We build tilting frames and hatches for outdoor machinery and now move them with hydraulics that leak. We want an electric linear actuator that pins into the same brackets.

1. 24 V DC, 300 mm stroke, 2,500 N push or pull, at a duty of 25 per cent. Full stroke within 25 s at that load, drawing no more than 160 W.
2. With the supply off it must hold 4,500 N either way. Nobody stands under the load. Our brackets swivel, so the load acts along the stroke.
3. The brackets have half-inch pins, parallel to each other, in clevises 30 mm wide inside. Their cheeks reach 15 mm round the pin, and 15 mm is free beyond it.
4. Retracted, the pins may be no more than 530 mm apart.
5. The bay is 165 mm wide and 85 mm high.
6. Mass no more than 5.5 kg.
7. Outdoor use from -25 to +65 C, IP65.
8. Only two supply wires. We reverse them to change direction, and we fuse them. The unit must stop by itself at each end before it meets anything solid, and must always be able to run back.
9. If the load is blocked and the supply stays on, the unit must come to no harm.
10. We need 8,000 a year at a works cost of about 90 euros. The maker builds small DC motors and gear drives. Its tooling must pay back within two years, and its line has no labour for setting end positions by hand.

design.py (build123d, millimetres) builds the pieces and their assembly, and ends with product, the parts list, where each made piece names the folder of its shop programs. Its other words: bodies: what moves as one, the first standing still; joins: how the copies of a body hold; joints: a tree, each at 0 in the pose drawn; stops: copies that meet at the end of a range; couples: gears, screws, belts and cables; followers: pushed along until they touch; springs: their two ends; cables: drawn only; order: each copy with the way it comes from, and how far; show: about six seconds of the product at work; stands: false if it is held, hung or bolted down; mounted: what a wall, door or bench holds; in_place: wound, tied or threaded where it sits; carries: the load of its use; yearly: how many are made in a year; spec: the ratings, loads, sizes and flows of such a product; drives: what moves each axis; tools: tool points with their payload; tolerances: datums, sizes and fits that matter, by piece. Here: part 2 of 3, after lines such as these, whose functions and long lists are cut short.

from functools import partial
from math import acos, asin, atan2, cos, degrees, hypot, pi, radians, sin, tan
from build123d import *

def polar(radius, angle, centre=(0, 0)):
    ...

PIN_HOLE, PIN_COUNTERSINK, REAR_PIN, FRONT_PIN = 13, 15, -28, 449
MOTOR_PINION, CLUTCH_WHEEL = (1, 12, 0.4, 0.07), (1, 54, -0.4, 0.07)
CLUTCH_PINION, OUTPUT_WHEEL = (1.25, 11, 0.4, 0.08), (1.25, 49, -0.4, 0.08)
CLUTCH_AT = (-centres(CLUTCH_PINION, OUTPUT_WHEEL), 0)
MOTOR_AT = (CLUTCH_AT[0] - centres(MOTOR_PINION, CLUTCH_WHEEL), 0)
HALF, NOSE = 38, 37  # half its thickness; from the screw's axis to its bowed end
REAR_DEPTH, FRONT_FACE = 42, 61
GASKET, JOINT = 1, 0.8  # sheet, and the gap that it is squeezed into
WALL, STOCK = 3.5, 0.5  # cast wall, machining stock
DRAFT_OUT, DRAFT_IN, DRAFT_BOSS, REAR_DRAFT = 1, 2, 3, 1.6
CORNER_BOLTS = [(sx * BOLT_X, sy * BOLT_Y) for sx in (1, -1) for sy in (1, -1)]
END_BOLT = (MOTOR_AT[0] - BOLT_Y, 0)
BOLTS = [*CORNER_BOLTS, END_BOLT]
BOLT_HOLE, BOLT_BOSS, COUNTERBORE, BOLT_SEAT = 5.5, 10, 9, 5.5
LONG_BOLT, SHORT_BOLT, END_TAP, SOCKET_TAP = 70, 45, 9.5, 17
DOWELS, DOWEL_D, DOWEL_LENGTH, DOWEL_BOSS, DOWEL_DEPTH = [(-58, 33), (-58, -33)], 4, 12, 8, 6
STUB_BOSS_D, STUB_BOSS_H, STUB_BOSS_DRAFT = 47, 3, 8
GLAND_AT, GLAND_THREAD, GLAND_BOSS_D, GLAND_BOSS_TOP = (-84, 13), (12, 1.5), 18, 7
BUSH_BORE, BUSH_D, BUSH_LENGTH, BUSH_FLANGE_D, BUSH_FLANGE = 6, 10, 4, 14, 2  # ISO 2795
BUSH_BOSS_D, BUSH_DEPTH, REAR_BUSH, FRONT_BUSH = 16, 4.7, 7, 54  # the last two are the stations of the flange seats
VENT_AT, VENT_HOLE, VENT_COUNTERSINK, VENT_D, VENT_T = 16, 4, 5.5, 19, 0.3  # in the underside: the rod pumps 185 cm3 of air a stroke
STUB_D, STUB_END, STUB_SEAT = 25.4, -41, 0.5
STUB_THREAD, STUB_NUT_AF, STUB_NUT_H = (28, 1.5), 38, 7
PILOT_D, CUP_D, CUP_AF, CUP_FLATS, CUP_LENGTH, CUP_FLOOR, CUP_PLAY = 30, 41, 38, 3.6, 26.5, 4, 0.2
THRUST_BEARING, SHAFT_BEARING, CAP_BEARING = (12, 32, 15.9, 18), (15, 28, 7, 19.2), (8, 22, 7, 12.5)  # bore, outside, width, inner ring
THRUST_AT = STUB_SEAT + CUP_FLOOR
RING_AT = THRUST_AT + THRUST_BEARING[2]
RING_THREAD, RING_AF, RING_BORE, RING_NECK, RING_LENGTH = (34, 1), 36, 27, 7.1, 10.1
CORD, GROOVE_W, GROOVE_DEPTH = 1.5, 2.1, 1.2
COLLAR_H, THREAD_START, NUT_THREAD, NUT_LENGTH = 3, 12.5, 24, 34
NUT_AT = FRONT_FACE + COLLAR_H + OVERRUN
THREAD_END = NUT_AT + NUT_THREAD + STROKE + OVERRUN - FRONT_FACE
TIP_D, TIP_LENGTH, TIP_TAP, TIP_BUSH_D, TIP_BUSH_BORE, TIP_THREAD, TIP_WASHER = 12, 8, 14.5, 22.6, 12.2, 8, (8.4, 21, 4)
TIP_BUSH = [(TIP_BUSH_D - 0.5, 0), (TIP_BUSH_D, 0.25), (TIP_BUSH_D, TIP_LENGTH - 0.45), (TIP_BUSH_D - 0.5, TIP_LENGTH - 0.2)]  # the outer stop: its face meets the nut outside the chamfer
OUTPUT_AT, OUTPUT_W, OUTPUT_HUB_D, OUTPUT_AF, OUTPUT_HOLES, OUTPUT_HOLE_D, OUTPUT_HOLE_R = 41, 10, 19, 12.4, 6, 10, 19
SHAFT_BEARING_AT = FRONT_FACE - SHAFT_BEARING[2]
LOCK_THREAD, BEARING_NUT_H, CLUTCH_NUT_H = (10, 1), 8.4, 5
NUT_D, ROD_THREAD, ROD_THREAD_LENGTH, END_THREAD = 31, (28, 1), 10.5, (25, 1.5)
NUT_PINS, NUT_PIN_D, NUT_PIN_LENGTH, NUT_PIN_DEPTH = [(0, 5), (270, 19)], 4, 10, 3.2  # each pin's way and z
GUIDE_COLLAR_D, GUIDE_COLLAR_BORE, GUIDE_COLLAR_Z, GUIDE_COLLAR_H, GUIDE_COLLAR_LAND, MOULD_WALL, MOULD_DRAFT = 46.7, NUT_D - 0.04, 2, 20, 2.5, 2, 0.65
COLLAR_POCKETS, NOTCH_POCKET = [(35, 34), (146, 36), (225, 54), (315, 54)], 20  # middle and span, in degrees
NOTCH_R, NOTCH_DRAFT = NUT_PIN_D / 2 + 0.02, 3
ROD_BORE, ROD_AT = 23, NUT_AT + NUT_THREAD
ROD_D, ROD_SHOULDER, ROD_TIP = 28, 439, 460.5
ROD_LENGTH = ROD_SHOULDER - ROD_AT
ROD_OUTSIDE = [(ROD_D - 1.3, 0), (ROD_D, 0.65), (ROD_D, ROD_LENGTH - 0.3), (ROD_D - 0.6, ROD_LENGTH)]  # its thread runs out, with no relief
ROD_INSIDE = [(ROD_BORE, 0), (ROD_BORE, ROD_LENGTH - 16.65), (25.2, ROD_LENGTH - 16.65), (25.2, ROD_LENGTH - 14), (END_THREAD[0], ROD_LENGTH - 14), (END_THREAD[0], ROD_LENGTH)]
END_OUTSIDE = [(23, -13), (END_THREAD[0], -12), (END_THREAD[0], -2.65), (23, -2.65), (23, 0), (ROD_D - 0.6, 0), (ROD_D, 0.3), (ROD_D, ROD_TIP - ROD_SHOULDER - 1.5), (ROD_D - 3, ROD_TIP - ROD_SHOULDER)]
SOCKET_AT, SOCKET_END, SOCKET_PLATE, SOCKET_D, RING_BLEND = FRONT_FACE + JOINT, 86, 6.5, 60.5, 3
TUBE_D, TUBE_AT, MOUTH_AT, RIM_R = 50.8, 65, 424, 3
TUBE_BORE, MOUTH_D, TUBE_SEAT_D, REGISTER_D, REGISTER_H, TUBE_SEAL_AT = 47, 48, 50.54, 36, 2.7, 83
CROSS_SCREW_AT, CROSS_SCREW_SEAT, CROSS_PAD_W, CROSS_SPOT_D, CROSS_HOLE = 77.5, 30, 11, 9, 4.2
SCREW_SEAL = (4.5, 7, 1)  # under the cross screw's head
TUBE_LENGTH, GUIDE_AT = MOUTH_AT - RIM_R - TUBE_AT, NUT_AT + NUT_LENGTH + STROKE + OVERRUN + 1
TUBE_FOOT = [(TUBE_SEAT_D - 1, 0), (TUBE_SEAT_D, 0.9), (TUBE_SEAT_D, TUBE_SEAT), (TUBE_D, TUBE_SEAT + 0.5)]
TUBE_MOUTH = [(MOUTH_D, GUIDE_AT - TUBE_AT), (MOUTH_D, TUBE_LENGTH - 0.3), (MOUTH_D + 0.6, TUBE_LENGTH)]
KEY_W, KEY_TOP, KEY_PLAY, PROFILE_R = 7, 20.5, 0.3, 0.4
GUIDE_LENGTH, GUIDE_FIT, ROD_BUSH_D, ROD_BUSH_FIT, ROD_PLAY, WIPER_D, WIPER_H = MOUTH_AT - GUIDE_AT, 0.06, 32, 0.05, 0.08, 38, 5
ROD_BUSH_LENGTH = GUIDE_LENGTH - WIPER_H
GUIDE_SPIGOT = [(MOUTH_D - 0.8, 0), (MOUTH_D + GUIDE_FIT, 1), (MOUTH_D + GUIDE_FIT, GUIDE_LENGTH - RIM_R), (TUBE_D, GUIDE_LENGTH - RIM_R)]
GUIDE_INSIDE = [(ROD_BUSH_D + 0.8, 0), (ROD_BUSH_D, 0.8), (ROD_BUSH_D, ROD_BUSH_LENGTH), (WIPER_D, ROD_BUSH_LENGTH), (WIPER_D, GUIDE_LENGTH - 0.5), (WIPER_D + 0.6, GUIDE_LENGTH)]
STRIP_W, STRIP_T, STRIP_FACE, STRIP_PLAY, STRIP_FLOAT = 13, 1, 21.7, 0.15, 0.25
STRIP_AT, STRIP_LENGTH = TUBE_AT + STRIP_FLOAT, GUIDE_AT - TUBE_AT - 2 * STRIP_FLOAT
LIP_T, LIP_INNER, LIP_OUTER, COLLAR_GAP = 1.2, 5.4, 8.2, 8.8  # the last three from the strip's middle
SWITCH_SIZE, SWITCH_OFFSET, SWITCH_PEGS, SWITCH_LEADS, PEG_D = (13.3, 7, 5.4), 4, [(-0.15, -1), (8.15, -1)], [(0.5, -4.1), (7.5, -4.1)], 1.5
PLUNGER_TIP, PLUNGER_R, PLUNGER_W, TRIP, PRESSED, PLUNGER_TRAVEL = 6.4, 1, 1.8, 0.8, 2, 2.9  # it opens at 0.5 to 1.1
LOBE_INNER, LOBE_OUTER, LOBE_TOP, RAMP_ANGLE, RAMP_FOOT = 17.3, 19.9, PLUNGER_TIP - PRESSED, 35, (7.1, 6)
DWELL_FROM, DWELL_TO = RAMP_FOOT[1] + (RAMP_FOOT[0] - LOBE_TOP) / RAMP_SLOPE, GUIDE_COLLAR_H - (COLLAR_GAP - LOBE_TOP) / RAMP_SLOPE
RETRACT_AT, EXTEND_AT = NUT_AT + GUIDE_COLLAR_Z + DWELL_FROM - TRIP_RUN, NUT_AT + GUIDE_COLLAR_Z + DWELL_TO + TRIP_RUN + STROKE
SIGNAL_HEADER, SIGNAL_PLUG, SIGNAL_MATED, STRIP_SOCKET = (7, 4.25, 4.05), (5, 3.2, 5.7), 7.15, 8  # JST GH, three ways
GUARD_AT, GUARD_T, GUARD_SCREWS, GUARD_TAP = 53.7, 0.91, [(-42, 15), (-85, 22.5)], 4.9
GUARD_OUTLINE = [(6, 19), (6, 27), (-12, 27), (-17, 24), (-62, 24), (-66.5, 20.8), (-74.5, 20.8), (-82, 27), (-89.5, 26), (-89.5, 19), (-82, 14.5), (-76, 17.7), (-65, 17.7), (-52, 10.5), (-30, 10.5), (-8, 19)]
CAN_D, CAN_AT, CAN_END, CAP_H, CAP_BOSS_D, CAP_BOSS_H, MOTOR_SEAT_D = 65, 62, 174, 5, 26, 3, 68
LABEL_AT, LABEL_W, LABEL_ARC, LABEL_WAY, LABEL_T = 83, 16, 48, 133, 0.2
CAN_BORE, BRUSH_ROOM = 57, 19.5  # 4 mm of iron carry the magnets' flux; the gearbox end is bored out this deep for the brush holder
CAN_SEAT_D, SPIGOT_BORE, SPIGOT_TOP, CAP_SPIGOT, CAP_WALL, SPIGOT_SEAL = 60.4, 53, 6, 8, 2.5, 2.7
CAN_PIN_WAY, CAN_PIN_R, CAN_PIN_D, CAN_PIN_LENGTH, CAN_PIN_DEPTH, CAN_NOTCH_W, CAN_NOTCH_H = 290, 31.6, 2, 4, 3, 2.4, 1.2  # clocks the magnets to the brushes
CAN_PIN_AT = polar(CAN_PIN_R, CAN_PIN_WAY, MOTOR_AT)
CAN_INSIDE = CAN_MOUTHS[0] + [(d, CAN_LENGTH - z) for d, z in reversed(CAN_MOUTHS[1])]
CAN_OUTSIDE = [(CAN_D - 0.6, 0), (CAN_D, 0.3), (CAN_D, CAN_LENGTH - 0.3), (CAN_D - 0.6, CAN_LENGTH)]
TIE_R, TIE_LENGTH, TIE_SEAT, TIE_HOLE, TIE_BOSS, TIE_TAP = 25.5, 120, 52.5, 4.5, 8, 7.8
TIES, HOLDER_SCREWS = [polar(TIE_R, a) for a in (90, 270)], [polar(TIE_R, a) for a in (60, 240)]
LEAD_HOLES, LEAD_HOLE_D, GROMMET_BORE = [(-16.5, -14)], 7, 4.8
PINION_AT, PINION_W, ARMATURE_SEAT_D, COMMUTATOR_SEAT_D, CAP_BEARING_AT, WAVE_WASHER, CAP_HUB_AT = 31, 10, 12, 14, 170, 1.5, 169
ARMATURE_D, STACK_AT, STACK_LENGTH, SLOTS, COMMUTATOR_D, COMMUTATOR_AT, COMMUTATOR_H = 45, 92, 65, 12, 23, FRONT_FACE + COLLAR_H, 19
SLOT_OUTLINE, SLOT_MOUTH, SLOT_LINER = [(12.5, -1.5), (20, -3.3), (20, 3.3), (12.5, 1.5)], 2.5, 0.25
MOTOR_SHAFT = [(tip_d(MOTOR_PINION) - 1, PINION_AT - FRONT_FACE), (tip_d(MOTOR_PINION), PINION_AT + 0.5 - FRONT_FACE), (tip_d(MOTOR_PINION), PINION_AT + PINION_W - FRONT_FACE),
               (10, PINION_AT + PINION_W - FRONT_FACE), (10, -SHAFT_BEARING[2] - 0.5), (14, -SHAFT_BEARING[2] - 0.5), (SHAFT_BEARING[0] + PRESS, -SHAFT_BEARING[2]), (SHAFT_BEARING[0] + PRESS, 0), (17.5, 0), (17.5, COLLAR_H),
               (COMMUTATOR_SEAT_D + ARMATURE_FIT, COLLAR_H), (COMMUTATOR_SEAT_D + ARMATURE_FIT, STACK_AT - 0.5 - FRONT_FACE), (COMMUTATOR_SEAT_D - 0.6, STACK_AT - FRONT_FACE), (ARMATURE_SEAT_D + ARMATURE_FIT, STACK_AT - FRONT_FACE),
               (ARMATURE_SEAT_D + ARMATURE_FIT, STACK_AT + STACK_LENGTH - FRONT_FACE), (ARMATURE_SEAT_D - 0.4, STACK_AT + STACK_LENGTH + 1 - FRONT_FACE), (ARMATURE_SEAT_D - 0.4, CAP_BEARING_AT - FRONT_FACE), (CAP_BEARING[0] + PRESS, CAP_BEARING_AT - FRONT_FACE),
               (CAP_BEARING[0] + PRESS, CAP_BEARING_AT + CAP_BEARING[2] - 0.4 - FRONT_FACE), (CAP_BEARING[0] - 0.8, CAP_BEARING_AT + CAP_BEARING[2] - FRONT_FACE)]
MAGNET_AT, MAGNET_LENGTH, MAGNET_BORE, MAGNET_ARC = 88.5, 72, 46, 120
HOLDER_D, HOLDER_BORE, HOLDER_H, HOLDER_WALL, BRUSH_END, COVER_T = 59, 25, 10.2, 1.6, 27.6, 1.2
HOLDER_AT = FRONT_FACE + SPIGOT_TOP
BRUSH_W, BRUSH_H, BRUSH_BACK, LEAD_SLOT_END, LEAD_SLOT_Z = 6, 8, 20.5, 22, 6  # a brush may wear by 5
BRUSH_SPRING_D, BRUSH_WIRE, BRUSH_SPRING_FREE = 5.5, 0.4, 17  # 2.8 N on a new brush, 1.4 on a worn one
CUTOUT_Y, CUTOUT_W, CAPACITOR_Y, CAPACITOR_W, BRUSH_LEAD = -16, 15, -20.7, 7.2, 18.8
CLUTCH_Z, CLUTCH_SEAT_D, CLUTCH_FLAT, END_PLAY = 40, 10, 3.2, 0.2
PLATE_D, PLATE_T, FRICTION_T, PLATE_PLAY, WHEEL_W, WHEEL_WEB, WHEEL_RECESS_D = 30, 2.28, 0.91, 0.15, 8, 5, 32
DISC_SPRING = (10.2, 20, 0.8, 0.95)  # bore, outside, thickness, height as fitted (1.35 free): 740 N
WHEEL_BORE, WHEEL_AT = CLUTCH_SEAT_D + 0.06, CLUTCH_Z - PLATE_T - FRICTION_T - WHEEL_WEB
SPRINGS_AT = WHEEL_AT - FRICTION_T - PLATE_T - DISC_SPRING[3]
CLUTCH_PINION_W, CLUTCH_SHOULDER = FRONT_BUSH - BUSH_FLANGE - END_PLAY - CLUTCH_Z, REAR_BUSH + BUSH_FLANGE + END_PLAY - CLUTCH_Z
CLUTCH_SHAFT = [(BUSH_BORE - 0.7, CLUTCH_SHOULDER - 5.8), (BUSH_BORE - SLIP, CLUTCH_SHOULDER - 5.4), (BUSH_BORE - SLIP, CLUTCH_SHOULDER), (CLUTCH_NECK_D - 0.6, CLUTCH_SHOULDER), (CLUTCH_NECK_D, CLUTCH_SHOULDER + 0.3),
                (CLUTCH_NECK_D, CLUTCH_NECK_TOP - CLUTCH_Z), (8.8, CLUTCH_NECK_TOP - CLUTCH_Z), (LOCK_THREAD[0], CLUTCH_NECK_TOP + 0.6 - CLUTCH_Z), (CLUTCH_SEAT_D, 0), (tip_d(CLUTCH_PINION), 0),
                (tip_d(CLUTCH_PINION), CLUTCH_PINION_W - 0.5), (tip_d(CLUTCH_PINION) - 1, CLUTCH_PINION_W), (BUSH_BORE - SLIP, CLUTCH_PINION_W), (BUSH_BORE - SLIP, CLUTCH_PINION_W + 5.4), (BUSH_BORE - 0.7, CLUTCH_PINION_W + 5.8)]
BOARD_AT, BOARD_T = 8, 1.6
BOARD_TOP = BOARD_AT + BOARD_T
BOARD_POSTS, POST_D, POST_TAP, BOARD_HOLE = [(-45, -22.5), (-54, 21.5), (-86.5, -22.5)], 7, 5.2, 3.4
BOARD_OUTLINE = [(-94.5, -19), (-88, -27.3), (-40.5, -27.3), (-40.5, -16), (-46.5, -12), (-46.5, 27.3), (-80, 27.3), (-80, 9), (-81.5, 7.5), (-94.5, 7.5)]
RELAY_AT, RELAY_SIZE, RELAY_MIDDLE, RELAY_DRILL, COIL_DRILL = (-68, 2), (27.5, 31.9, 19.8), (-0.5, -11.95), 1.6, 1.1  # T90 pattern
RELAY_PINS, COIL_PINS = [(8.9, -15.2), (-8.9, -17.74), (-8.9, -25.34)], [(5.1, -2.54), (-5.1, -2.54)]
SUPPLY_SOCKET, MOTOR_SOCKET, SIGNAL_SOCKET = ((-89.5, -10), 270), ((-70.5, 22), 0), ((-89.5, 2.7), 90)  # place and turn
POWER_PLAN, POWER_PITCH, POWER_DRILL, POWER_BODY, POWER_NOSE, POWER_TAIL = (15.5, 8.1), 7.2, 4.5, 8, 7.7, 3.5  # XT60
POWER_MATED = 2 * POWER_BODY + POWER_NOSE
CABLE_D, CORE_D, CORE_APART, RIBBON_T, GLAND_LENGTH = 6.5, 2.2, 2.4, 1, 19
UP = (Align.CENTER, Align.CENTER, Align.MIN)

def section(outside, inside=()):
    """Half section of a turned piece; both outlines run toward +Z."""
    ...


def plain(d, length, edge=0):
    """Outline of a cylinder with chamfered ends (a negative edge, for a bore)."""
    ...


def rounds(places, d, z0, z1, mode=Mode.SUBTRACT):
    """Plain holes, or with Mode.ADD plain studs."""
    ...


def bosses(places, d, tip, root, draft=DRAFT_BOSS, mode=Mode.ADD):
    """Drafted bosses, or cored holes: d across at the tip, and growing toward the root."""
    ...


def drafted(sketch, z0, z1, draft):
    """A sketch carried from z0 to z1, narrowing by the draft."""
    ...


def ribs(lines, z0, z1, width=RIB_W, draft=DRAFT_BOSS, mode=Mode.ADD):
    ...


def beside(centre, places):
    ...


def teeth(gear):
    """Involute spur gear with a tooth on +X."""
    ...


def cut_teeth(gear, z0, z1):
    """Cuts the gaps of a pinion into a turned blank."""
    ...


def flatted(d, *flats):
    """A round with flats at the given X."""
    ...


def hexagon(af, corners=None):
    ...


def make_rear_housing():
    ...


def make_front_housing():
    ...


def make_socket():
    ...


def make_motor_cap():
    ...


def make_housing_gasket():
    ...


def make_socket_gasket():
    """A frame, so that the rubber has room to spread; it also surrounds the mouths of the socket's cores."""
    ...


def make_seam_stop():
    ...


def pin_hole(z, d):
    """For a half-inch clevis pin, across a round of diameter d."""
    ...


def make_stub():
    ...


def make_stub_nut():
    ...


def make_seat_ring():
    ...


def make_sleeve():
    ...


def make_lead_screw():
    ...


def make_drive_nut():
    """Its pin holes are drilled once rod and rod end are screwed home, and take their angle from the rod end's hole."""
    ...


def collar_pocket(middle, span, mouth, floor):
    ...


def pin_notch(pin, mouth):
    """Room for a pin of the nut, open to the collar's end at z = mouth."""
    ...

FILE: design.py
def open_cut(way, width, floor, depth=GUIDE_COLLAR_H, draft=MOULD_DRAFT):
    """A cut from the collar's rim in to floor, that width at its narrow, rear end."""
    grow = depth * tan(radians(draft))
    with BuildSketch(mode=Mode.PRIVATE) as cut:
        with Locations(Location(polar(floor - grow, way), way)):
            Rectangle(GUIDE_COLLAR_D / 2, width + 2 * grow, align=(Align.MIN, Align.CENTER))
    add(drafted(cut.sketch, GUIDE_COLLAR_H, GUIDE_COLLAR_H - depth, draft), mode=Mode.SUBTRACT)


def switch_lobe():
    """A ramp for each switch, and a dwell between them that outlasts the overrun."""
    root = COLLAR_GAP + 1
    with BuildPart(mode=Mode.PRIVATE) as lobe:
        with BuildSketch(Plane.XZ):
            with BuildLine():
                Polyline([(-x, z) for x, z in ((root, 0), (COLLAR_GAP, 0), RAMP_FOOT, (LOBE_TOP, DWELL_FROM), (LOBE_TOP + 0.05, DWELL_TO), (COLLAR_GAP, GUIDE_COLLAR_H), (root, GUIDE_COLLAR_H))], close=True)
            make_face()
        extrude(amount=-GUIDE_COLLAR_D / 2)
        with BuildSketch(mode=Mode.PRIVATE) as blade:
            with Locations((0, LOBE_INNER)):
                Rectangle(2 * root, LOBE_OUTER - LOBE_INNER, align=(Align.CENTER, Align.MIN))
        add(drafted(blade.sketch, 0, GUIDE_COLLAR_H, MOULD_DRAFT), mode=Mode.INTERSECT)
    return lobe.part


def make_guide_collar():
    """Open toward the switches, it springs onto the nut without play; its back, the wider end, runs in the tube, and one pin holds it each way"""
    d, bore, height, land = GUIDE_COLLAR_D, GUIDE_COLLAR_BORE, GUIDE_COLLAR_H, GUIDE_COLLAR_LAND
    lean = 2 * tan(radians(MOULD_DRAFT))
    with BuildPart() as collar:
        revolve(section([(d, 0), (d - lean * (height - 0.5), height - 0.5), (d - lean * height - 1, height)], [(bore, 0), (bore, land), (bore + lean * (height - land), height)]), Axis.Z)
        open_cut(90, 2 * COLLAR_GAP, 1)
        open_cut(180, KEY_W + KEY_PLAY, KEY_TOP - 0.4)
        open_cut(180, KEY_W + KEY_PLAY, KEY_TOP - 0.4, 1, 45)
        add(switch_lobe())
        for middle, span in COLLAR_POCKETS:
            add(collar_pocket(middle, span, height, MOULD_WALL), mode=Mode.SUBTRACT)
        for pin, mouth, other, side in zip(NUT_PINS, (0, height), (height, 0), (1, -1)):
            add(pin_notch(pin, mouth), mode=Mode.SUBTRACT)
            add(collar_pocket(pin[0], NOTCH_POCKET, other, pin[1] - GUIDE_COLLAR_Z + side * (NOTCH_R + MOULD_WALL)), mode=Mode.SUBTRACT)
    return collar.part


def make_tip_bush():
    with BuildPart() as bush:
        revolve(section(TIP_BUSH, plain(TIP_BUSH_BORE, TIP_BUSH[-1][1])), Axis.Z)
    return bush.part


def make_extension_tube():
    with BuildPart() as rod:
        revolve(section(ROD_OUTSIDE, ROD_INSIDE), Axis.Z)
    return rod.part


def make_rod_end():
    with BuildPart() as end:
        revolve(section(END_OUTSIDE), Axis.Z)
        pin_hole(FRONT_PIN - ROD_SHOULDER, ROD_D)
    return end.part


def tube_room():
    """The hollow of the extrusion: a key for the guide collar, and two lips that hold the switch strip"""
    slot_floor, slot_h = STRIP_FACE - STRIP_PLAY, STRIP_T + 2 * STRIP_PLAY
    with BuildSketch() as room:
        Circle(TUBE_BORE / 2)
        with Locations((-KEY_TOP, 0)):
            Rectangle(TUBE_D / 2, KEY_W, align=(Align.MAX, Align.CENTER), mode=Mode.SUBTRACT)
        with Locations(*[(side * (LIP_INNER + LIP_OUTER) / 2, slot_floor - LIP_T) for side in (1, -1)]):
            Rectangle(LIP_OUTER - LIP_INNER, LIP_T + slot_h, align=(Align.CENTER, Align.MIN), mode=Mode.SUBTRACT)
        with Locations((0, slot_floor)):
            Rectangle(STRIP_W + 2 * STRIP_PLAY, slot_h, align=(Align.CENTER, Align.MIN))
        fillet([v for v in room.vertices() if abs(v.Y) > 1], PROFILE_R)
    return room.sketch


def make_cover_tube():
    with BuildPart() as tube:
        revolve(section([*TUBE_FOOT, (TUBE_D, TUBE_LENGTH)]), Axis.Z)
        extrude(tube_room(), TUBE_LENGTH, mode=Mode.SUBTRACT)
        revolve(section(TUBE_MOUTH), Axis.Z, mode=Mode.SUBTRACT)
        with Locations(Plane((-TUBE_D / 2, 0, CROSS_SCREW_AT - TUBE_AT), z_dir=(-1, 0, 0))):
            Hole(CROSS_HOLE / 2, TUBE_D / 2)
    return tube.part


def make_rod_guide():
    with BuildPart() as guide:
        with BuildSketch(Plane.XZ):
            with BuildLine():
                Polyline([(d / 2, z) for d, z in [(TUBE_D - 2 * RIM_R, GUIDE_LENGTH), *reversed(GUIDE_INSIDE), *GUIDE_SPIGOT]])
                RadiusArc((TUBE_D / 2, GUIDE_LENGTH - RIM_R), (TUBE_D / 2 - RIM_R, GUIDE_LENGTH), -RIM_R)
            make_face()
        revolve(axis=Axis.Z)
    return guide.part


# ======================================================================== Gears and clutch

def output_holes():
    """The bore with its two flats, and six lightening holes."""
    return [flatted(SHAFT_BEARING[0] + 0.14, OUTPUT_AF / 2 + 0.06, -OUTPUT_AF / 2 - 0.06),
            *[Pos(*polar(OUTPUT_HOLE_R, k * 360 / OUTPUT_HOLES)) * flatted(OUTPUT_HOLE_D) for k in range(OUTPUT_HOLES)]]


def make_output_wheel():
    with BuildPart() as wheel:
        extrude(teeth(OUTPUT_WHEEL), OUTPUT_W)
        rounds([(0, 0)], OUTPUT_HUB_D, 0, SHAFT_BEARING_AT - OUTPUT_AT, Mode.ADD)
        for hole in output_holes():
            extrude(hole, SHAFT_BEARING_AT - OUTPUT_AT, mode=Mode.SUBTRACT)
    return wheel.part


def make_clutch_wheel():
    with BuildPart() as wheel:
        extrude(teeth(CLUTCH_WHEEL), WHEEL_W)
        rounds([(0, 0)], WHEEL_RECESS_D, WHEEL_WEB, WHEEL_W)
        rounds([(0, 0)], WHEEL_BORE, 0, WHEEL_WEB)
    return wheel.part


def make_clutch_shaft():
    with BuildPart() as shaft:
        revolve(section(CLUTCH_SHAFT), Axis.Z)
        cut_teeth(CLUTCH_PINION, 0, CLUTCH_PINION_W)
        with Locations((CLUTCH_FLAT, 0, CLUTCH_SHOULDER)):
            Box(CLUTCH_SEAT_D, CLUTCH_SEAT_D, -CLUTCH_SHOULDER, align=(Align.MIN, Align.CENTER, Align.MIN), mode=Mode.SUBTRACT)
    return shaft.part


def make_clutch_plate():
    with BuildPart() as plate:
        Cylinder(PLATE_D / 2, PLATE_T, align=UP)
        extrude(flatted(CLUTCH_SEAT_D + 2 * PLATE_PLAY, CLUTCH_FLAT + PLATE_PLAY), PLATE_T, mode=Mode.SUBTRACT)
    return plate.part


def make_friction_washer():
    return make_washer(CLUTCH_SEAT_D + 2 * PLATE_PLAY, PLATE_D, FRICTION_T)


# ======================================================================== Limit circuit

def power_pins(centre=(0, 0), turn=0):
    """Minus, then plus."""
    return [polar(side * POWER_PITCH / 2, turn, centre) for side in (-1, 1)]


def make_limit_board():
    """Origin on the screw's axis."""
    with BuildPart() as board:
        with BuildSketch():
            Polygon(*BOARD_OUTLINE, align=None)
        extrude(amount=BOARD_T)
        rounds(BOARD_POSTS, BOARD_HOLE, 0, BOARD_T)
        rounds(power_pins(*SUPPLY_SOCKET) + power_pins(*MOTOR_SOCKET), POWER_DRILL, 0, BOARD_T)
        rounds(beside(RELAY_AT, RELAY_PINS), RELAY_DRILL, 0, BOARD_T)
        rounds(beside(RELAY_AT, COIL_PINS), COIL_DRILL, 0, BOARD_T)
    return board.part


def make_switch_strip():
    """X runs along the tube from the strip's rear end, and Y toward the lobe. The switches' pegs fix the stroke, and nothing is set by hand."""
    with BuildPart() as strip:
        Box(STRIP_LENGTH, STRIP_W, STRIP_T, align=(Align.MIN, Align.CENTER, Align.MIN))
        for station in (RETRACT_AT, EXTEND_AT):
            rounds(beside((station - STRIP_AT, 0), SWITCH_PEGS), PEG_D + 0.1, 0, STRIP_T)
    return strip.part


def make_cable_guard():
    """Origin on the screw's axis. It keeps the switches' cable on the front wall, behind the output wheel."""
    with BuildPart() as guard:
        with BuildSketch() as plan:
            Polygon(*GUARD_OUTLINE, align=None)
            fillet(plan.vertices(), 2)
        extrude(amount=GUARD_T)
        rounds(GUARD_SCREWS, BOARD_HOLE, 0, GUARD_T)
    return guard.part


# ======================================================================== Motor

def make_motor_can():
    """Its notch takes a pin in the housing; the magnets are bonded and magnetised in jigs that take the same notch."""
    with BuildPart() as can:
        revolve(section(CAN_OUTSIDE, CAN_INSIDE), Axis.Z)
        with PolarLocations(CAN_PIN_R, 1, CAN_PIN_WAY):
            Box(CAN_D - CAN_BORE, CAN_NOTCH_W, CAN_NOTCH_H, align=UP, mode=Mode.SUBTRACT)
    return can.part


def make_motor_shaft():
    with BuildPart() as shaft:
        revolve(section(MOTOR_SHAFT), Axis.Z)
        cut_teeth(MOTOR_PINION, PINION_AT - FRONT_FACE, PINION_AT + PINION_W - FRONT_FACE)
    return shaft.part


def brush_disc(height):
    """Holder and cover share their outline and holes."""
    Cylinder(HOLDER_D / 2, height, align=UP)
    rounds([(0, 0)], HOLDER_BORE, 0, height)
    rounds(TIES, TIE_HOLE, 0, height)
    rounds(HOLDER_SCREWS, 3.4, 0, height)


def make_brush_holder():
    side = BRUSH_W / 2 + 0.1 + HOLDER_WALL / 2
    with BuildPart() as holder:
        brush_disc(MOULD_WALL)
        rounds(LEAD_HOLES, LEAD_HOLE_D, 0, MOULD_WALL)
        # Two channels; on the leads' side the wall is low all the way to the bore, so that a lead follows its brush as it wears
        walls = [((s * a, y), (s * (BRUSH_END + 1), y)) for s in (1, -1) for a, y in ((HOLDER_BORE / 2, side), (LEAD_SLOT_END, -side))]
        ribs([((s * HOLDER_BORE / 2, -side), (s * (LEAD_SLOT_END + 1), -side)) for s in (1, -1)], MOULD_WALL - 0.5, LEAD_SLOT_Z, HOLDER_WALL, MOULD_DRAFT)
        ends = [((s * (BRUSH_END + 0.7), -side), (s * (BRUSH_END + 0.7), side)) for s in (1, -1)]
        ribs(walls, MOULD_WALL - 0.5, HOLDER_H, HOLDER_WALL, MOULD_DRAFT)
        ribs(ends, MOULD_WALL - 0.5, HOLDER_H, 1.4, MOULD_DRAFT)
        bosses(HOLDER_SCREWS, 6.5, HOLDER_H, MOULD_WALL, MOULD_DRAFT)
        bosses(HOLDER_SCREWS, 3.4, 0, HOLDER_H, MOULD_DRAFT, Mode.SUBTRACT)
    return holder.part


def make_brush_cover():
    with BuildPart() as cover:
        brush_disc(COVER_T)
    return cover.part


def make_brush_spring():
    """The coil's outline, at its fitted length."""
    return make_washer(BRUSH_SPRING_D - 2 * BRUSH_WIRE, BRUSH_SPRING_D, BRUSH_END - BRUSH_BACK)


# ======================================================================== Bought parts

def make_turned(outside, inside=()):
    with BuildPart() as part:
        revolve(section(outside, inside), Axis.Z)
    return part.part


def make_washer(bore, d, height):
    return make_turned(plain(d, height), plain(bore, height))


def make_block(x, y, z):
    with BuildPart() as block:
        Box(x, y, z, align=UP)
        fillet(block.edges().filter_by(Axis.Z), 1)
    return block.part


def make_inner_ring(size):
    return make_washer(size[0], size[3], size[2])


def make_outer_ring(size):
    _, d, width, inner = size
    return make_turned(plain(d, width), [(d - 3.4, 0), (d - 3.4, 0.3), (inner + 0.2, 0.3), (inner + 0.2, width - 0.3), (d - 3.4, width - 0.3), (d - 3.4, width)])


def make_cap_screw(d, length, head_d, key):
    with BuildPart() as screw:
        revolve(section([(0.77 * d, -length), (d, 0.12 * d - length), (d, 0), (head_d, 0), (head_d, 0.9 * d), (head_d - 0.2 * d, d)]), Axis.Z)
        extrude(Pos(0, 0, 0.45 * d) * hexagon(key), d, mode=Mode.SUBTRACT)
    return screw.part


def make_pan_screw(d, length, head_d, head_h):
    with BuildPart() as screw:
        revolve(section([(0.77 * d, -length), (d, 0.12 * d - length), (d, 0), (head_d, 0), (head_d, 0.45 * head_h), (0.85 * head_d, 0.8 * head_h), (0.58 * head_d, head_h)]), Axis.Z)
        with BuildSketch(Plane.XY.offset(0.4 * head_h)):
            Rectangle(0.52 * head_d, 0.2 * d)
            Rectangle(0.2 * d, 0.52 * head_d)
        extrude(amount=head_h, mode=Mode.SUBTRACT)
    return screw.part


def make_fine_nut(height):
    with BuildPart() as nut:
        revolve(section([(16, 0), (19, 1.2), (19, height - 1.2), (16, height)], plain(LOCK_THREAD[0], height)), Axis.Z)
        extrude(hexagon(16), height, mode=Mode.INTERSECT)
    return nut.part


def make_o_ring(bore):
    with BuildPart() as ring:
        Torus((bore + CORD) / 2, CORD / 2)
    return ring.part


def make_bush():
    return make_turned([(BUSH_D - 0.6, -BUSH_LENGTH), (BUSH_D + 0.03, 0.4 - BUSH_LENGTH), (BUSH_D + 0.03, 0), (BUSH_FLANGE_D, 0), (BUSH_FLANGE_D, BUSH_FLANGE)], [(BUSH_BORE, -BUSH_LENGTH), (BUSH_BORE, BUSH_FLANGE)])


def make_disc_spring():
    bore, d, thickness, height = DISC_SPRING
    return make_turned([(d, 0), (d, thickness)], [(bore, height - thickness), (bore, height)])


def make_wiper():
    """A rod wiper with a scraping lip outside and a sealing lip inside."""
    with BuildPart() as wiper:
        revolve(section([(WIPER_D - 0.4, 0), (WIPER_D + 0.2, 0.5), (WIPER_D + 0.2, WIPER_H - 0.6), (WIPER_D - 0.6, WIPER_H)],
                        [(ROD_D + 1, 0), (ROD_D - 0.6, 0.8), (ROD_D + 1.5, WIPER_H / 2), (ROD_D - 0.6, WIPER_H)]), Axis.Z)
        revolve(section(plain(WIPER_D - 3, WIPER_H / 2), plain(ROD_D + 3.5, WIPER_H / 2)), Axis.Z, mode=Mode.SUBTRACT)
    return wiper.part


def make_grommet():
    """Origin on the front housing's face."""
    return make_turned([(LEAD_HOLE_D - 0.4, -WALL - 1), (LEAD_HOLE_D + 0.9, -WALL), (LEAD_HOLE_D + 0.3, -WALL), (LEAD_HOLE_D + 0.9, 0), (LEAD_HOLE_D + 1.4, 0), (LEAD_HOLE_D + 1.4, 1)],
                       [(GROMMET_BORE, -WALL - 1), (GROMMET_BORE, 1)])


def make_gland():
    """Nickel-plated brass, M12 x 1.5; its seal grips the cable."""
    with BuildPart() as gland:
        revolve(section([(GLAND_THREAD[0], -6), (GLAND_THREAD[0], 0), (17.6, 0), (17.6, 3.5), (13, 4), (13, 7), (16, 7), (17.6, 8), (17.6, 14), (15, 15), (14, 17.5), (11, GLAND_LENGTH)],
                        [(CABLE_D, -6), (CABLE_D, GLAND_LENGTH)]), Axis.Z)
        extrude(hexagon(16), GLAND_LENGTH, both=True, mode=Mode.INTERSECT)
    return gland.part


def make_arc(bore, d, length, arc):
    """A magnet or the label, with its middle on +X."""
    with BuildPart() as part:
        revolve(Rot(0, 0, -arc / 2) * section(plain(d, length), plain(bore, length)), Axis.Z, arc)
    return part.part


def make_armature():
    """The stack of laminations."""
    with BuildPart() as armature:
        with BuildSketch():
            Circle(ARMATURE_D / 2)
            Circle(ARMATURE_SEAT_D / 2, mode=Mode.SUBTRACT)
            with PolarLocations(0, SLOTS):
                Polygon(*SLOT_OUTLINE, align=None, mode=Mode.SUBTRACT)
            with PolarLocations(ARMATURE_D / 2, SLOTS):
                Rectangle(6, SLOT_MOUTH, mode=Mode.SUBTRACT)
        extrude(amount=STACK_LENGTH)
    return armature.part


def make_commutator():
    return make_turned([(COMMUTATOR_D - 1, 0), (COMMUTATOR_D, 0.5), (COMMUTATOR_D, 15.5), (26, 15.5), (26, COMMUTATOR_H)], plain(COMMUTATOR_SEAT_D, COMMUTATOR_H))


def make_winding():
    """Origin on the stack's face; the outline of the coils, from the commutator's hooks to the far end turns."""
    hooks, bore = COMMUTATOR_AT + COMMUTATOR_H - STACK_AT, COMMUTATOR_SEAT_D + 2
    with BuildPart() as winding:
        with BuildSketch():
            with PolarLocations(0, SLOTS):
                Polygon(*SLOT_OUTLINE, align=None)
            offset(amount=-SLOT_LINER)
        extrude(amount=STACK_LENGTH)
        revolve(section([(26, hooks), (35, hooks + 1), (41, -4), (41, 0)], [(bore, hooks), (bore, 0)]), Axis.Z)
        revolve(section([(41, STACK_LENGTH), (41, STACK_LENGTH + 4), (34, STACK_LENGTH + 9)], [(bore, STACK_LENGTH), (bore, STACK_LENGTH + 9)]), Axis.Z)
    return winding.part


def make_brush():
    with BuildPart() as brush:
        Box(BRUSH_BACK, BRUSH_W, BRUSH_H, align=(Align.MIN, Align.CENTER, Align.MIN))
        rounds([(0, 0)], COMMUTATOR_D + 0.04, 0, BRUSH_H)
    return brush.part

def make_switch():
    """It lies on its side; the origin is on the board, in line with the plunger."""
    length, height, thickness = SWITCH_SIZE
    with BuildPart() as switch:
        with Locations((SWITCH_OFFSET, 0)):
            Box(length, height, thickness, align=UP)
        with Locations((0, height / 2, thickness / 2)):
            Box(2 * PLUNGER_R + 0.1, PLUNGER_TRAVEL + 1.1, PLUNGER_W + 0.1, align=(Align.CENTER, Align.MAX, Align.CENTER), mode=Mode.SUBTRACT)
        with Locations(*SWITCH_LEADS):
            Box(1, 1.2, 0.4, align=UP)
        rounds(SWITCH_PEGS, PEG_D, 0.1 - STRIP_T, 0, Mode.ADD)
    return switch.part


def make_plunger():
    with BuildPart() as plunger:
        with Locations((0, PLUNGER_TIP - PLUNGER_R, SWITCH_SIZE[2] / 2)):
            Cylinder(PLUNGER_R, PLUNGER_W)
            Box(2 * PLUNGER_R, PLUNGER_TRAVEL + 1 - PLUNGER_R, PLUNGER_W, align=(Align.CENTER, Align.MAX, Align.CENTER))
    return plunger.part


def make_relay():
    with BuildPart() as relay:
        with Locations(RELAY_MIDDLE):
            add(make_block(*RELAY_SIZE))
        rounds(RELAY_PINS, RELAY_DRILL - 0.2, -POWER_TAIL, 0, Mode.ADD)
        rounds(COIL_PINS, COIL_DRILL - 0.2, -POWER_TAIL, 0, Mode.ADD)
    return relay.part


def power_plan(inset=0):
    """Two cut corners key the poles."""
    with BuildSketch() as plan:
        Rectangle(POWER_PLAN[0] - 2 * inset, POWER_PLAN[1] - 2 * inset)
        chamfer(plan.vertices().group_by(Axis.X)[0], 2.6 - 0.6 * inset)
    return plan.sketch


def make_power_connector(male):
    """Origin on its back, where the solder tails leave it."""
    with BuildPart() as half:
        extrude(power_plan(), POWER_BODY + (POWER_NOSE if male else 0))
        extrude(Pos(0, 0, POWER_BODY) * power_plan(0.7 if male else 0.8), POWER_NOSE, mode=Mode.SUBTRACT if male else Mode.ADD)
        if male:
            rounds(power_pins(), 3.53, POWER_BODY, POWER_BODY + POWER_NOSE - 1, Mode.ADD)
        else:
            rounds(power_pins(), 3.5, POWER_BODY, POWER_BODY + POWER_NOSE)
        rounds(power_pins(), POWER_DRILL - 0.2, -POWER_TAIL, 0, Mode.ADD)
    return half.part


def make_signal_plug():
    """Origin on the back of its header."""
    with BuildPart() as plug:
        with Locations((0, 0, SIGNAL_MATED - SIGNAL_PLUG[2])):
            Box(*SIGNAL_PLUG, align=UP)
    return plug.part


def make_signal_header():
    with BuildPart() as header:
        Box(*SIGNAL_HEADER, align=UP)
        with Locations((0, 0, SIGNAL_MATED - SIGNAL_PLUG[2])):
            Box(SIGNAL_PLUG[0] - 0.03, SIGNAL_PLUG[1] - 0.03, SIGNAL_PLUG[2], align=UP, mode=Mode.SUBTRACT)
    return header.part


def make_supply_plug():
    """Sealed two-way plug with a latch"""
    with BuildPart() as plug:
        with BuildSketch():
            SlotOverall(17, 11)
        extrude(amount=34)
        with Locations((0, 6, 12)):
            Box(5, 2.5, 18, align=UP)
        rounds([(-3, 0), (3, 0)], 2.5, 24, 34)
    return plug.part


# ======================================================================== Places

FRAME = Plane((0, 0, HALF), x_dir=(0, 1, 0), z_dir=(1, 0, 0)).location
STRIP = FRAME * Plane((0, STRIP_FACE, 0), x_dir=(0, 0, 1), z_dir=(0, -1, 0)).location  # the strip's face, with X counting stations
FLIP = Rot(180, 0, 0)
AXIS = (0, 0)


def at(place, station, turn=0):
    return FRAME * Pos(*place, station) * Rot(0, 0, turn)


def world(place, station):
    return [station, place[0], place[1] + HALF]


def meshed(gear, turn, way, mate):
    """The turn of a mate that lies in the direction way from a gear turned by turn."""
    pitch = 360 / mate[1]
    angle = way + 180 + pitch / 2 - (turn - way) * gear[1] / mate[1]
    return (angle + pitch / 2) % pitch - pitch / 2


CLUTCH_TURN = meshed(OUTPUT_WHEEL, 0, 180, CLUTCH_PINION)
MOTOR_TURN = meshed(CLUTCH_WHEEL, CLUTCH_TURN, 180, MOTOR_PINION)
VENT_WALL = WALL - HALF + (REAR_DEPTH + STOCK - VENT_AT) * tan(radians(REAR_DRAFT))
TIP_AT = FRONT_FACE + THREAD_END
BRUSH_Z = HOLDER_AT + MOULD_WALL + BRUSH_H / 2
PLUG_AT = [-250, -83, 5.5]  # the far end of the cable

if __name__ == "__main__":
    plate, friction, brush, brush_spring = make_clutch_plate(), make_friction_washer(), make_brush(), make_brush_spring()
    bush, disc_spring, switch, plunger, signal_plug = make_bush(), make_disc_spring(), make_switch(), make_plunger(), make_signal_plug()
    pins, sockets = make_power_connector(True), make_power_connector(False)
    inner_ring, outer_ring, can_seal = make_inner_ring(SHAFT_BEARING), make_outer_ring(SHAFT_BEARING), make_o_ring(58)
    long_bolt, tie_bolt, holder_screw, board_screw = make_cap_screw(5, LONG_BOLT, 8.5, 4), make_cap_screw(4, TIE_LENGTH, 7, 3), make_pan_screw(3, 16, 5.6, 2.4), make_pan_screw(3, 6, 5.6, 2.4)
    dowel, guard_screw = make_turned(plain(DOWEL_D, DOWEL_LENGTH, 0.4)), make_pan_screw(3, 5, 5.6, 2.4)
    seam_stop = make_seam_stop()
    nut_pin, magnet = make_washer(2.4, NUT_PIN_D + 0.04, NUT_PIN_LENGTH), make_arc(MAGNET_BORE, CAN_BORE - 0.08, MAGNET_LENGTH, MAGNET_ARC)
    supply_socket, motor_socket, signal_socket = (at(place, BOARD_TOP, turn) for place, turn in (SUPPLY_SOCKET, MOTOR_SOCKET, SIGNAL_SOCKET))
    strip_socket = STRIP * Plane((STRIP_AT + STRIP_SOCKET, 0, SIGNAL_HEADER[1] / 2), x_dir=(0, 1, 0), z_dir=(-1, 0, 0)).location
    assembly = Compound(children=[
        at(AXIS, FRONT_FACE) * make_front_housing(),  # Front housing-1
        at(AXIS, 0) * make_rear_housing(),  # Rear housing-1
        at(AXIS, REAR_DEPTH - (GASKET - JOINT) / 2) * make_housing_gasket(),  # Housing gasket-1
        at(AXIS, SOCKET_AT) * make_socket(),  # Tube socket-1
        at(AXIS, FRONT_FACE - (GASKET - JOINT) / 2) * make_socket_gasket(),  # Socket gasket-1
        *[at(place, z) * seam_stop for z, places in ((REAR_DEPTH, BOLTS), (FRONT_FACE, CORNER_BOLTS)) for place in places],  # Seam stop
        *[at(place, BOLT_SEAT) * FLIP * long_bolt for place in CORNER_BOLTS],  # Long bolt
        at(END_BOLT, BOLT_SEAT) * FLIP * make_cap_screw(5, SHORT_BOLT, 8.5, 4),  # Short bolt-1
        *[at(place, REAR_DEPTH + JOINT + DOWEL_DEPTH - DOWEL_LENGTH) * dowel for place in DOWELS],  # Dowel
        at(AXIS, TUBE_AT) * make_cover_tube(),  # Cover tube-1
        at(AXIS, TUBE_SEAL_AT) * make_o_ring(50),  # Tube seal-1
        at((-CROSS_SCREW_SEAT, 0), CROSS_SCREW_AT) * Rot(0, -90, 0) * make_washer(*SCREW_SEAL),  # Bonded washer-1
        at((-CROSS_SCREW_SEAT - SCREW_SEAL[2], 0), CROSS_SCREW_AT) * Rot(0, -90, 0) * make_pan_screw(4, 10, 8, 3.1),  # Cross screw-1
        at(AXIS, GUIDE_AT) * make_rod_guide(),  # Rod guide-1
        at(AXIS, GUIDE_AT) * make_turned(plain(ROD_BUSH_D + ROD_BUSH_FIT, ROD_BUSH_LENGTH, 0.4), plain(ROD_D + ROD_PLAY, ROD_BUSH_LENGTH, -0.3)),  # Rod bush-1
        at(AXIS, MOUTH_AT - WIPER_H) * make_wiper(),  # Wiper-1
        at(AXIS, STUB_SEAT) * make_stub(),  # Rear stub-1
        at(AXIS, -STUB_BOSS_H - STUB_NUT_H) * make_stub_nut(),  # Stub nut-1
        at(AXIS, STUB_SEAT - GROOVE_DEPTH / 2) * make_o_ring(PILOT_D),  # Stub seal-1
        at(AXIS, RING_AT, 30) * make_seat_ring(),  # Seat ring-1
        at(AXIS, THRUST_AT) * make_outer_ring(THRUST_BEARING),  # Thrust bearing outer-1
        at(AXIS, THRUST_AT) * make_inner_ring(THRUST_BEARING),  # Thrust bearing inner-1
        at(AXIS, SHAFT_BEARING_AT) * outer_ring,  # Shaft bearing outer-1
        at(AXIS, SHAFT_BEARING_AT) * inner_ring,  # Shaft bearing inner-1
        at(AXIS, FRONT_FACE) * make_lead_screw(),  # Lead screw-1
        at(AXIS, OUTPUT_AT) * make_output_wheel(),  # Output wheel-1
        at(AXIS, RING_AT) * make_sleeve(),  # Sleeve-1
        at(AXIS, THRUST_AT - BEARING_NUT_H) * make_fine_nut(BEARING_NUT_H),  # Bearing nut-1
        at(AXIS, TIP_AT) * make_tip_bush(),  # Tip bush-1
        at(AXIS, TIP_AT + TIP_LENGTH) * make_washer(*TIP_WASHER),  # Tip washer-1
        at(AXIS, TIP_AT + TIP_LENGTH + TIP_WASHER[2]) * make_cap_screw(TIP_THREAD, 16, 13, 6),  # Tip screw-1
        at(AXIS, NUT_AT) * make_drive_nut(),  # Drive nut-1
        at(AXIS, NUT_AT + GUIDE_COLLAR_Z) * make_guide_collar(),  # Guide collar-1
        *[at(polar(NUT_D / 2 - NUT_PIN_DEPTH, way), NUT_AT + z, way) * Rot(0, 90, 0) * nut_pin for way, z in NUT_PINS],  # Collar pin
        at(AXIS, ROD_AT) * make_extension_tube(),  # Extension tube-1
        at(AXIS, ROD_SHOULDER) * make_rod_end(),  # Rod end-1
        at(CLUTCH_AT, FRONT_BUSH) * FLIP * bush,  # Bush-1
        at(CLUTCH_AT, REAR_BUSH) * bush,  # Bush-2
        at(CLUTCH_AT, CLUTCH_Z, CLUTCH_TURN) * make_clutch_shaft(),  # Clutch shaft-1
        at(CLUTCH_AT, WHEEL_AT, CLUTCH_TURN) * make_clutch_wheel(),  # Clutch wheel-1
        *[at(CLUTCH_AT, z, CLUTCH_TURN) * plate for z in (CLUTCH_Z - PLATE_T, WHEEL_AT - FRICTION_T - PLATE_T)],  # Clutch plate
        *[at(CLUTCH_AT, z) * friction for z in (WHEEL_AT + WHEEL_WEB, WHEEL_AT - FRICTION_T)],  # Friction washer
        at(CLUTCH_AT, SPRINGS_AT) * disc_spring,  # Disc spring-1
        at(CLUTCH_AT, SPRINGS_AT) * FLIP * disc_spring,  # Disc spring-2
        at(CLUTCH_AT, SPRINGS_AT - DISC_SPRING[3] - CLUTCH_NUT_H) * make_fine_nut(CLUTCH_NUT_H),  # Clutch nut-1
        STRIP * Pos(STRIP_AT, 0, -STRIP_T) * make_switch_strip(),  # Switch strip-1
        *[STRIP * Pos(station, 0) * switch for station in (RETRACT_AT, EXTEND_AT)],  # Limit switch
        *[STRIP * Pos(station, -pressed) * plunger for station, pressed in ((RETRACT_AT, TRIP), (EXTEND_AT, 0))],  # Switch plunger
        strip_socket * make_signal_header(),  # Strip socket-1
        signal_socket * make_signal_header(),  # Signal socket-1
        *[place * signal_plug for place in (strip_socket, signal_socket)],  # Signal plug
        at(AXIS, GUARD_AT - GUARD_T) * make_cable_guard(),  # Cable guard-1
        *[at(place, GUARD_AT - GUARD_T) * FLIP * guard_screw for place in GUARD_SCREWS],  # Guard screw
        at(AXIS, BOARD_AT) * make_limit_board(),  # Limit board-1
        *[at(place, BOARD_TOP) * board_screw for place in BOARD_POSTS],  # Board screw
        at(RELAY_AT, BOARD_TOP) * make_relay(),  # Relay-1
        *[place * pins for place in (supply_socket, motor_socket * Pos(0, 0, POWER_MATED) * FLIP)],  # Board plug
        *[place * sockets for place in (supply_socket * Pos(0, 0, POWER_MATED) * FLIP, motor_socket)],  # Board socket
        at((0, VENT_WALL), VENT_AT) * Rot(REAR_DRAFT - 90, 0, 0) * make_turned(plain(VENT_D, VENT_T)),  # Vent-1
        at(GLAND_AT, 0) * FLIP * make_gland(),  # Cable gland-1
        Plane(PLUG_AT, x_dir=(0, -1, 0), z_dir=(-1, 0, 0)).location * make_supply_plug(),  # Supply plug-1
        at(MOTOR_AT, CAN_AT) * make_motor_can(),  # Motor can-1
        at(CAN_PIN_AT, CAN_AT - CAN_PIN_DEPTH) * make_washer(1.2, CAN_PIN_D + 0.04, CAN_PIN_LENGTH),  # Can pin-1
        at(MOTOR_AT, CAN_END) * make_motor_cap(),  # Motor cap-1
        *[at(MOTOR_AT, z) * can_seal for z in (CAN_AT + SPIGOT_SEAL, CAN_END - SPIGOT_SEAL)],  # Can seal
        *[at(place, TIE_SEAT) * FLIP * tie_bolt for place in beside(MOTOR_AT, TIES)],  # Tie bolt
        *[at(MOTOR_AT, MAGNET_AT, a) * magnet for a in (0, 180)],  # Stator magnet
        at(MOTOR_AT, LABEL_AT, LABEL_WAY) * make_arc(CAN_D, CAN_D + 2 * LABEL_T, LABEL_W, LABEL_ARC),  # Rating label-1
        at(MOTOR_AT, FRONT_FACE, MOTOR_TURN) * make_motor_shaft(),  # Motor shaft-1
        at(MOTOR_AT, STACK_AT) * make_armature(),  # Armature-1
        at(MOTOR_AT, COMMUTATOR_AT) * make_commutator(),  # Commutator-1
        at(MOTOR_AT, STACK_AT) * make_winding(),  # Winding-1
        at(MOTOR_AT, SHAFT_BEARING_AT) * outer_ring,  # Shaft bearing outer-2
        at(MOTOR_AT, SHAFT_BEARING_AT) * inner_ring,  # Shaft bearing inner-2
        at(MOTOR_AT, CAP_BEARING_AT) * make_outer_ring(CAP_BEARING),  # Cap bearing outer-1
        at(MOTOR_AT, CAP_BEARING_AT) * make_inner_ring(CAP_BEARING),  # Cap bearing inner-1
        at(MOTOR_AT, CAP_BEARING_AT + CAP_BEARING[2]) * make_washer(16.5, CAP_BEARING[1] - 0.2, WAVE_WASHER),  # Wave washer-1
        at(beside(MOTOR_AT, LEAD_HOLES)[0], FRONT_FACE) * make_grommet(),  # Grommet-1
        at(MOTOR_AT, HOLDER_AT) * make_brush_holder(),  # Brush holder-1
        at(MOTOR_AT, HOLDER_AT + HOLDER_H) * make_brush_cover(),  # Brush cover-1
        *[at(place, HOLDER_AT + HOLDER_H + COVER_T) * holder_screw for place in beside(MOTOR_AT, HOLDER_SCREWS)],  # Holder screw
        *[at(MOTOR_AT, HOLDER_AT + MOULD_WALL, a) * brush for a in (0, 180)],  # Carbon brush
        *[at(polar(BRUSH_BACK, a, MOTOR_AT), BRUSH_Z, a) * Rot(0, 90, 0) * brush_spring for a in (0, 180)],  # Brush spring
        at((MOTOR_AT[0], CUTOUT_Y), HOLDER_AT + MOULD_WALL) * make_block(CUTOUT_W, 5, 7),  # Thermal cut-out-1
        at((MOTOR_AT[0], CAPACITOR_Y), HOLDER_AT + MOULD_WALL) * make_block(CAPACITOR_W, 3.5, 7.5),  # Motor capacitor-1
    ])

X, BACK, DOWN, SIDE = [1, 0, 0], [-1, 0, 0], [0, 0, -1], [0, 1, 0]
BLACK, CAST, PLAIN_STEEL = "#1d1f24 paint", "aluminium A380", "free-cutting steel 11SMnPb30"
SWITCH = "sealed long-stroke microswitch 13.3 x 7 x 5.4, normally closed, 0.1 A at 30 V DC, opens at 0.8 of 2.9 mm, for side mounting on a board"
GEAR_STEEL, ACETAL, EXTRUDED, GUIDE_ALLOY, ANODISED = "case-hardening steel 16MnCr5", "acetal (POM)", "aluminium 6063-T6", "aluminium 6061-T6", "#1d1f24 anodised"


def made(folder, material, finish, **more):
    return {"folder": folder, "material": material, "finish": finish, **more}


def bought(name, material, finish, grams, **more):
    return {"bought": name, "material": material, "finish": finish, "grams": grams, **more}


def thread(male, size, z0, z1, place=AXIS):
    return {"male": male, "d": size[0], "pitch": size[1], "from": [*place, z0], "to": [*place, z1]}


def bore(place, z, d):
    return {"at": [*place, z], "d": d, "size": "H7", "position": 0.05, "ra": 1.6}


def copies(name, count):
    return [f"{name}-{k + 1}" for k in range(count)]


def put(*names, way=X, travel=30, **more):
    return {"put": list(names), "from": way, "travel": travel, **more}


def hinge(name, place, station):
    return {"name": name, "type": "hinge", "on": "frame", "moves": name, "at": world(place, station), "axis": X}


def plunger_slide(name, station, pressed):
    return {"name": name, "type": "slide", "on": "frame", "moves": name, "at": world((-PLUNGER_TIP, STRIP_FACE - SWITCH_SIZE[2] / 2), station), "axis": SIDE, "range": [-pressed, PLUNGER_TRAVEL - pressed]}


def geared(follows, drive, gear, driver, between):
    return {"follows": follows, "drive": drive, "ratio": -driver[1] / gear[1], "between": between}


def wire(d, colour, *points):
    """Points are (place, station, heading), the heading as (X, Y, Z) of the pieces."""
    return {"d": d, "finish": colour, "through": [["frame", world(place, station), [way[2], way[0], way[1]]] for place, station, way in points]}


def in_motor(x, y):
    return (MOTOR_AT[0] + x, y)


def brush_terminal(side):
    return (in_motor(side * BRUSH_LEAD, -BRUSH_W / 2), BRUSH_Z + 2, (0, 1, 0))


def supply_core(colour, side):
    """From the gland, past the board's edge, in an arch over to the supply's connector."""
    y, pin = GLAND_AT[1] + side * CORE_APART / 2, SUPPLY_PINS[side > 0]
    return wire(CORE_D, colour, ((GLAND_AT[0], y), 5, FORE), ((GLAND_AT[0], y), PLUG_MOUTH, FORE), ((-87, (y + pin[1]) / 2), 47.5 + 1.5 * side, (-1, -4, 0)), (pin, PLUG_MOUTH, AFT))


def motor_lead(colour, side, end):
    """It lies in a loop along the wall, so that the plug can be pulled with the housing's halves 70 apart."""
    off = side * CORE_APART / 2
    hole = polar(off, 0, in_motor(*LEAD_HOLES[0]))
    loop = [((-83, 21.5), 46.5, (-4, -1, 0)), ((-93.5, 6), 46.5, (0, -1, 0)), ((-93.5, -13), 44, (0, -1, 0)), ((-80, -29), 42, (1, 0, 0)), ((-71.5, -21.5), 43, (0, 7, 1)), ((-79, -14), 46, (-3, 0, 1))]
    return wire(CORE_D, colour, (MOTOR_PINS[side > 0], PLUG_MOUTH, FORE), *[(place, station + off, way) for place, station, way in loop], (hole, 56, FORE), (hole, HOLDER_AT - 1, FORE), end)


def switch_cable():
    """Three cores, flat: through the socket's floor and the front wall, under the guard, and in a loop as long to the limit board."""
    under_guard = GUARD_AT + 0.65
    return wire(RIBBON_T, "grey plastic", ((0, STRIP_FACE - SIGNAL_HEADER[1] / 2), STRIP_AT + STRIP_SOCKET - SIGNAL_MATED, AFT), ((0, 22), 58.5, AFT), ((-5, 22), under_guard, (-1, 0, 0)),
                ((-42, 21.5), under_guard, (-1, 0, 0)), ((-70.5, 19.3), under_guard + 1, (-1, 0, 0)), ((-86, 15), under_guard + 1, (-2, -1, 0)), ((-96.5, 13), 46, AFT), ((-94, 20), 13, AFT),
                ((-92.5, 15.5), 8.5, (1, -3, 0)), ((-91, 11), 13, FORE), ((-91, 11), 31, FORE), ((-90, 7), 35, (1, -5, 0)), (SIGNAL_SOCKET[0], 31, AFT), (SIGNAL_SOCKET[0], BOARD_TOP + SIGNAL_MATED, AFT))


FORE, AFT = (0, 0, 1), (0, 0, -1)
PLUG_MOUTH = BOARD_TOP + POWER_MATED + POWER_TAIL
SUPPLY_PINS, MOTOR_PINS = power_pins(*SUPPLY_SOCKET), power_pins(*MOTOR_SOCKET)

product = {
    "name": "Electric linear actuator, 24 V, 300 mm stroke",
    "yearly": 8000,
    "pieces": {
        "Front housing": made("front_housing", CAST, BLACK),
        "Rear housing": made("rear_housing", CAST, BLACK),
        "Tube socket": made("tube_socket", CAST, BLACK),
        "Motor cap": made("motor_cap", CAST, BLACK),
        "Housing gasket": made("housing_gasket", "rubber NBR", "#8a8884 rubber"),
        "Socket gasket": made("socket_gasket", "rubber NBR", "#8a8884 rubber"),
        "Seam stop": made("seam_stop", "stainless steel 304", "stainless steel"),
        "Cover tube": made("cover_tube", EXTRUDED, ANODISED),
        "Rod guide": made("rod_guide", GUIDE_ALLOY, ANODISED),
        "Rear stub": made("rear_stub", "steel C45", "blackened steel", threads=[thread(True, STUB_THREAD, -12.3, -5.65), thread(False, RING_THREAD, 21.5, CUP_LENGTH)]),
        "Stub nut": made("stub_nut", PLAIN_STEEL, "blackened steel", threads=[thread(False, STUB_THREAD, 0, STUB_NUT_H)]),
        "Seat ring": made("seat_ring", PLAIN_STEEL, "steel", threads=[thread(True, RING_THREAD, 0, RING_NECK - 1.5)]),
        "Sleeve": made("sleeve", PLAIN_STEEL, "steel"),
        "Lead screw": made("lead_screw", "steel C45", "steel"),
        "Drive nut": made("drive_nut", "phosphor bronze", "bronze", threads=[thread(False, ROD_THREAD, NUT_THREAD + 2, NUT_LENGTH)]),
        "Guide collar": made("guide_collar", ACETAL, "white plastic"),
        "Tip bush": made("tip_bush", "phosphor bronze", "bronze"),
        "Extension tube": made("extension_tube", "stainless steel 304", "stainless steel", threads=[thread(True, ROD_THREAD, 0, ROD_THREAD_LENGTH), thread(False, END_THREAD, ROD_LENGTH - 14, ROD_LENGTH)]),
        "Rod end": made("rod_end", PLAIN_STEEL, "blackened steel", threads=[thread(True, END_THREAD, -13, -2.65)]),
        "Output wheel": made("output_wheel", "sintered steel", "dark grey steel"),
        "Clutch wheel": made("clutch_wheel", "sintered steel", "dark grey steel"),
        "Clutch shaft": made("clutch_shaft", GEAR_STEEL, "steel"),
        "Clutch plate": made("clutch_plate", "steel DC01", "steel"),
        "Friction washer": made("friction_washer", "phosphor bronze", "bronze"),
        "Cable guard": made("cable_guard", "galvanised steel DX51D", "zinc steel"),
        "Switch strip": made("switch_strip", "FR4", "green"),
        "Limit board": made("limit_board", "FR4", "green"),
        "Motor can": made("motor_can", "mild steel S235", BLACK),
        "Motor shaft": made("motor_shaft", GEAR_STEEL, "steel"),
        "Brush holder": made("brush_holder", "PBT-GF30 V0", "#6b4a2b plastic"),
        "Brush cover": made("brush_cover", "PBT-GF30 V0", "#6b4a2b plastic"),
        "Brush spring": made("brush_spring", "stainless steel 304", "stainless steel"),
        # The maker winds the armature on its shaft. The motor's speed is unloaded, its torque at a quarter duty. Single wires, commutator bars and pigtails aren't drawn
        "Armature": bought("lamination stack 45 x 65, 12 slots, with slot liners, for a brushed DC motor of 24 V, 140 W, 0.32 N m, 5050 rpm", "steel", "steel", 480),
        "Commutator": bought("hook commutator 23 x 14 x 19, 12 bars", "copper", "copper", 28),
        "Winding": bought("enamelled copper wire 0.71, class H: 12 coils of 9 turns", "copper", "copper", 92),  # 0.043 N m an ampere in 1.24 mWb
        "Stator magnet": bought("arc magnet 57 x 46 x 72, 120 degrees, ferrite Y30H-2", "ferrite", "dark grey", 104),  # a grade of high coercivity, which bears the surge in the cold
        "Carbon brush": bought("copper-graphite motor brush 6 x 8 x 9", "graphite", "dark grey", 2),
        "Thermal cut-out": bought("bimetal motor protector 130 C or 7.5 A, opens in 30 s at 10.5 A, breaks 50 A at 24 V DC, stays open until the supply is cut", "steel", "white plastic", 2),
        "Motor capacitor": bought("suppression capacitor 100 nF 100 V, film", "PBT", "yellow plastic", 0.3),
        "Thrust bearing outer": bought("double-row angular contact ball bearing 3201-2RS, 12 x 32 x 15.9", "steel", "steel", 40),
        "Thrust bearing inner": bought("double-row angular contact ball bearing 3201-2RS, 12 x 32 x 15.9", "steel", "steel", 17),
        "Shaft bearing outer": {"bought": "BEARING 6902"},
        "Shaft bearing inner": {"bought": "BEARING 6902"},
        "Cap bearing outer": {"bought": "BEARING 608"},
        "Cap bearing inner": {"bought": "BEARING 608"},
        "Wave washer": bought("wave spring for a 22 mm bearing seat, 16.5 inside, 2.8 free, 62 N", "spring steel", "blackened steel", 0.4),
        "Bush": bought("flanged sintered bronze bush 6 x 10 x 6, flange 14 x 2, oil filled", "sintered bronze", "bronze", 3),
        "Disc spring": bought("disc spring DIN 2093 B20, 20 x 10.2 x 0.8, 1.35 free", "spring steel", "blackened steel", 1.5),
        "Bearing nut": {"bought": "ISO4032 M10x1"},
        "Clutch nut": {"bought": "ISO4035 M10x1"},
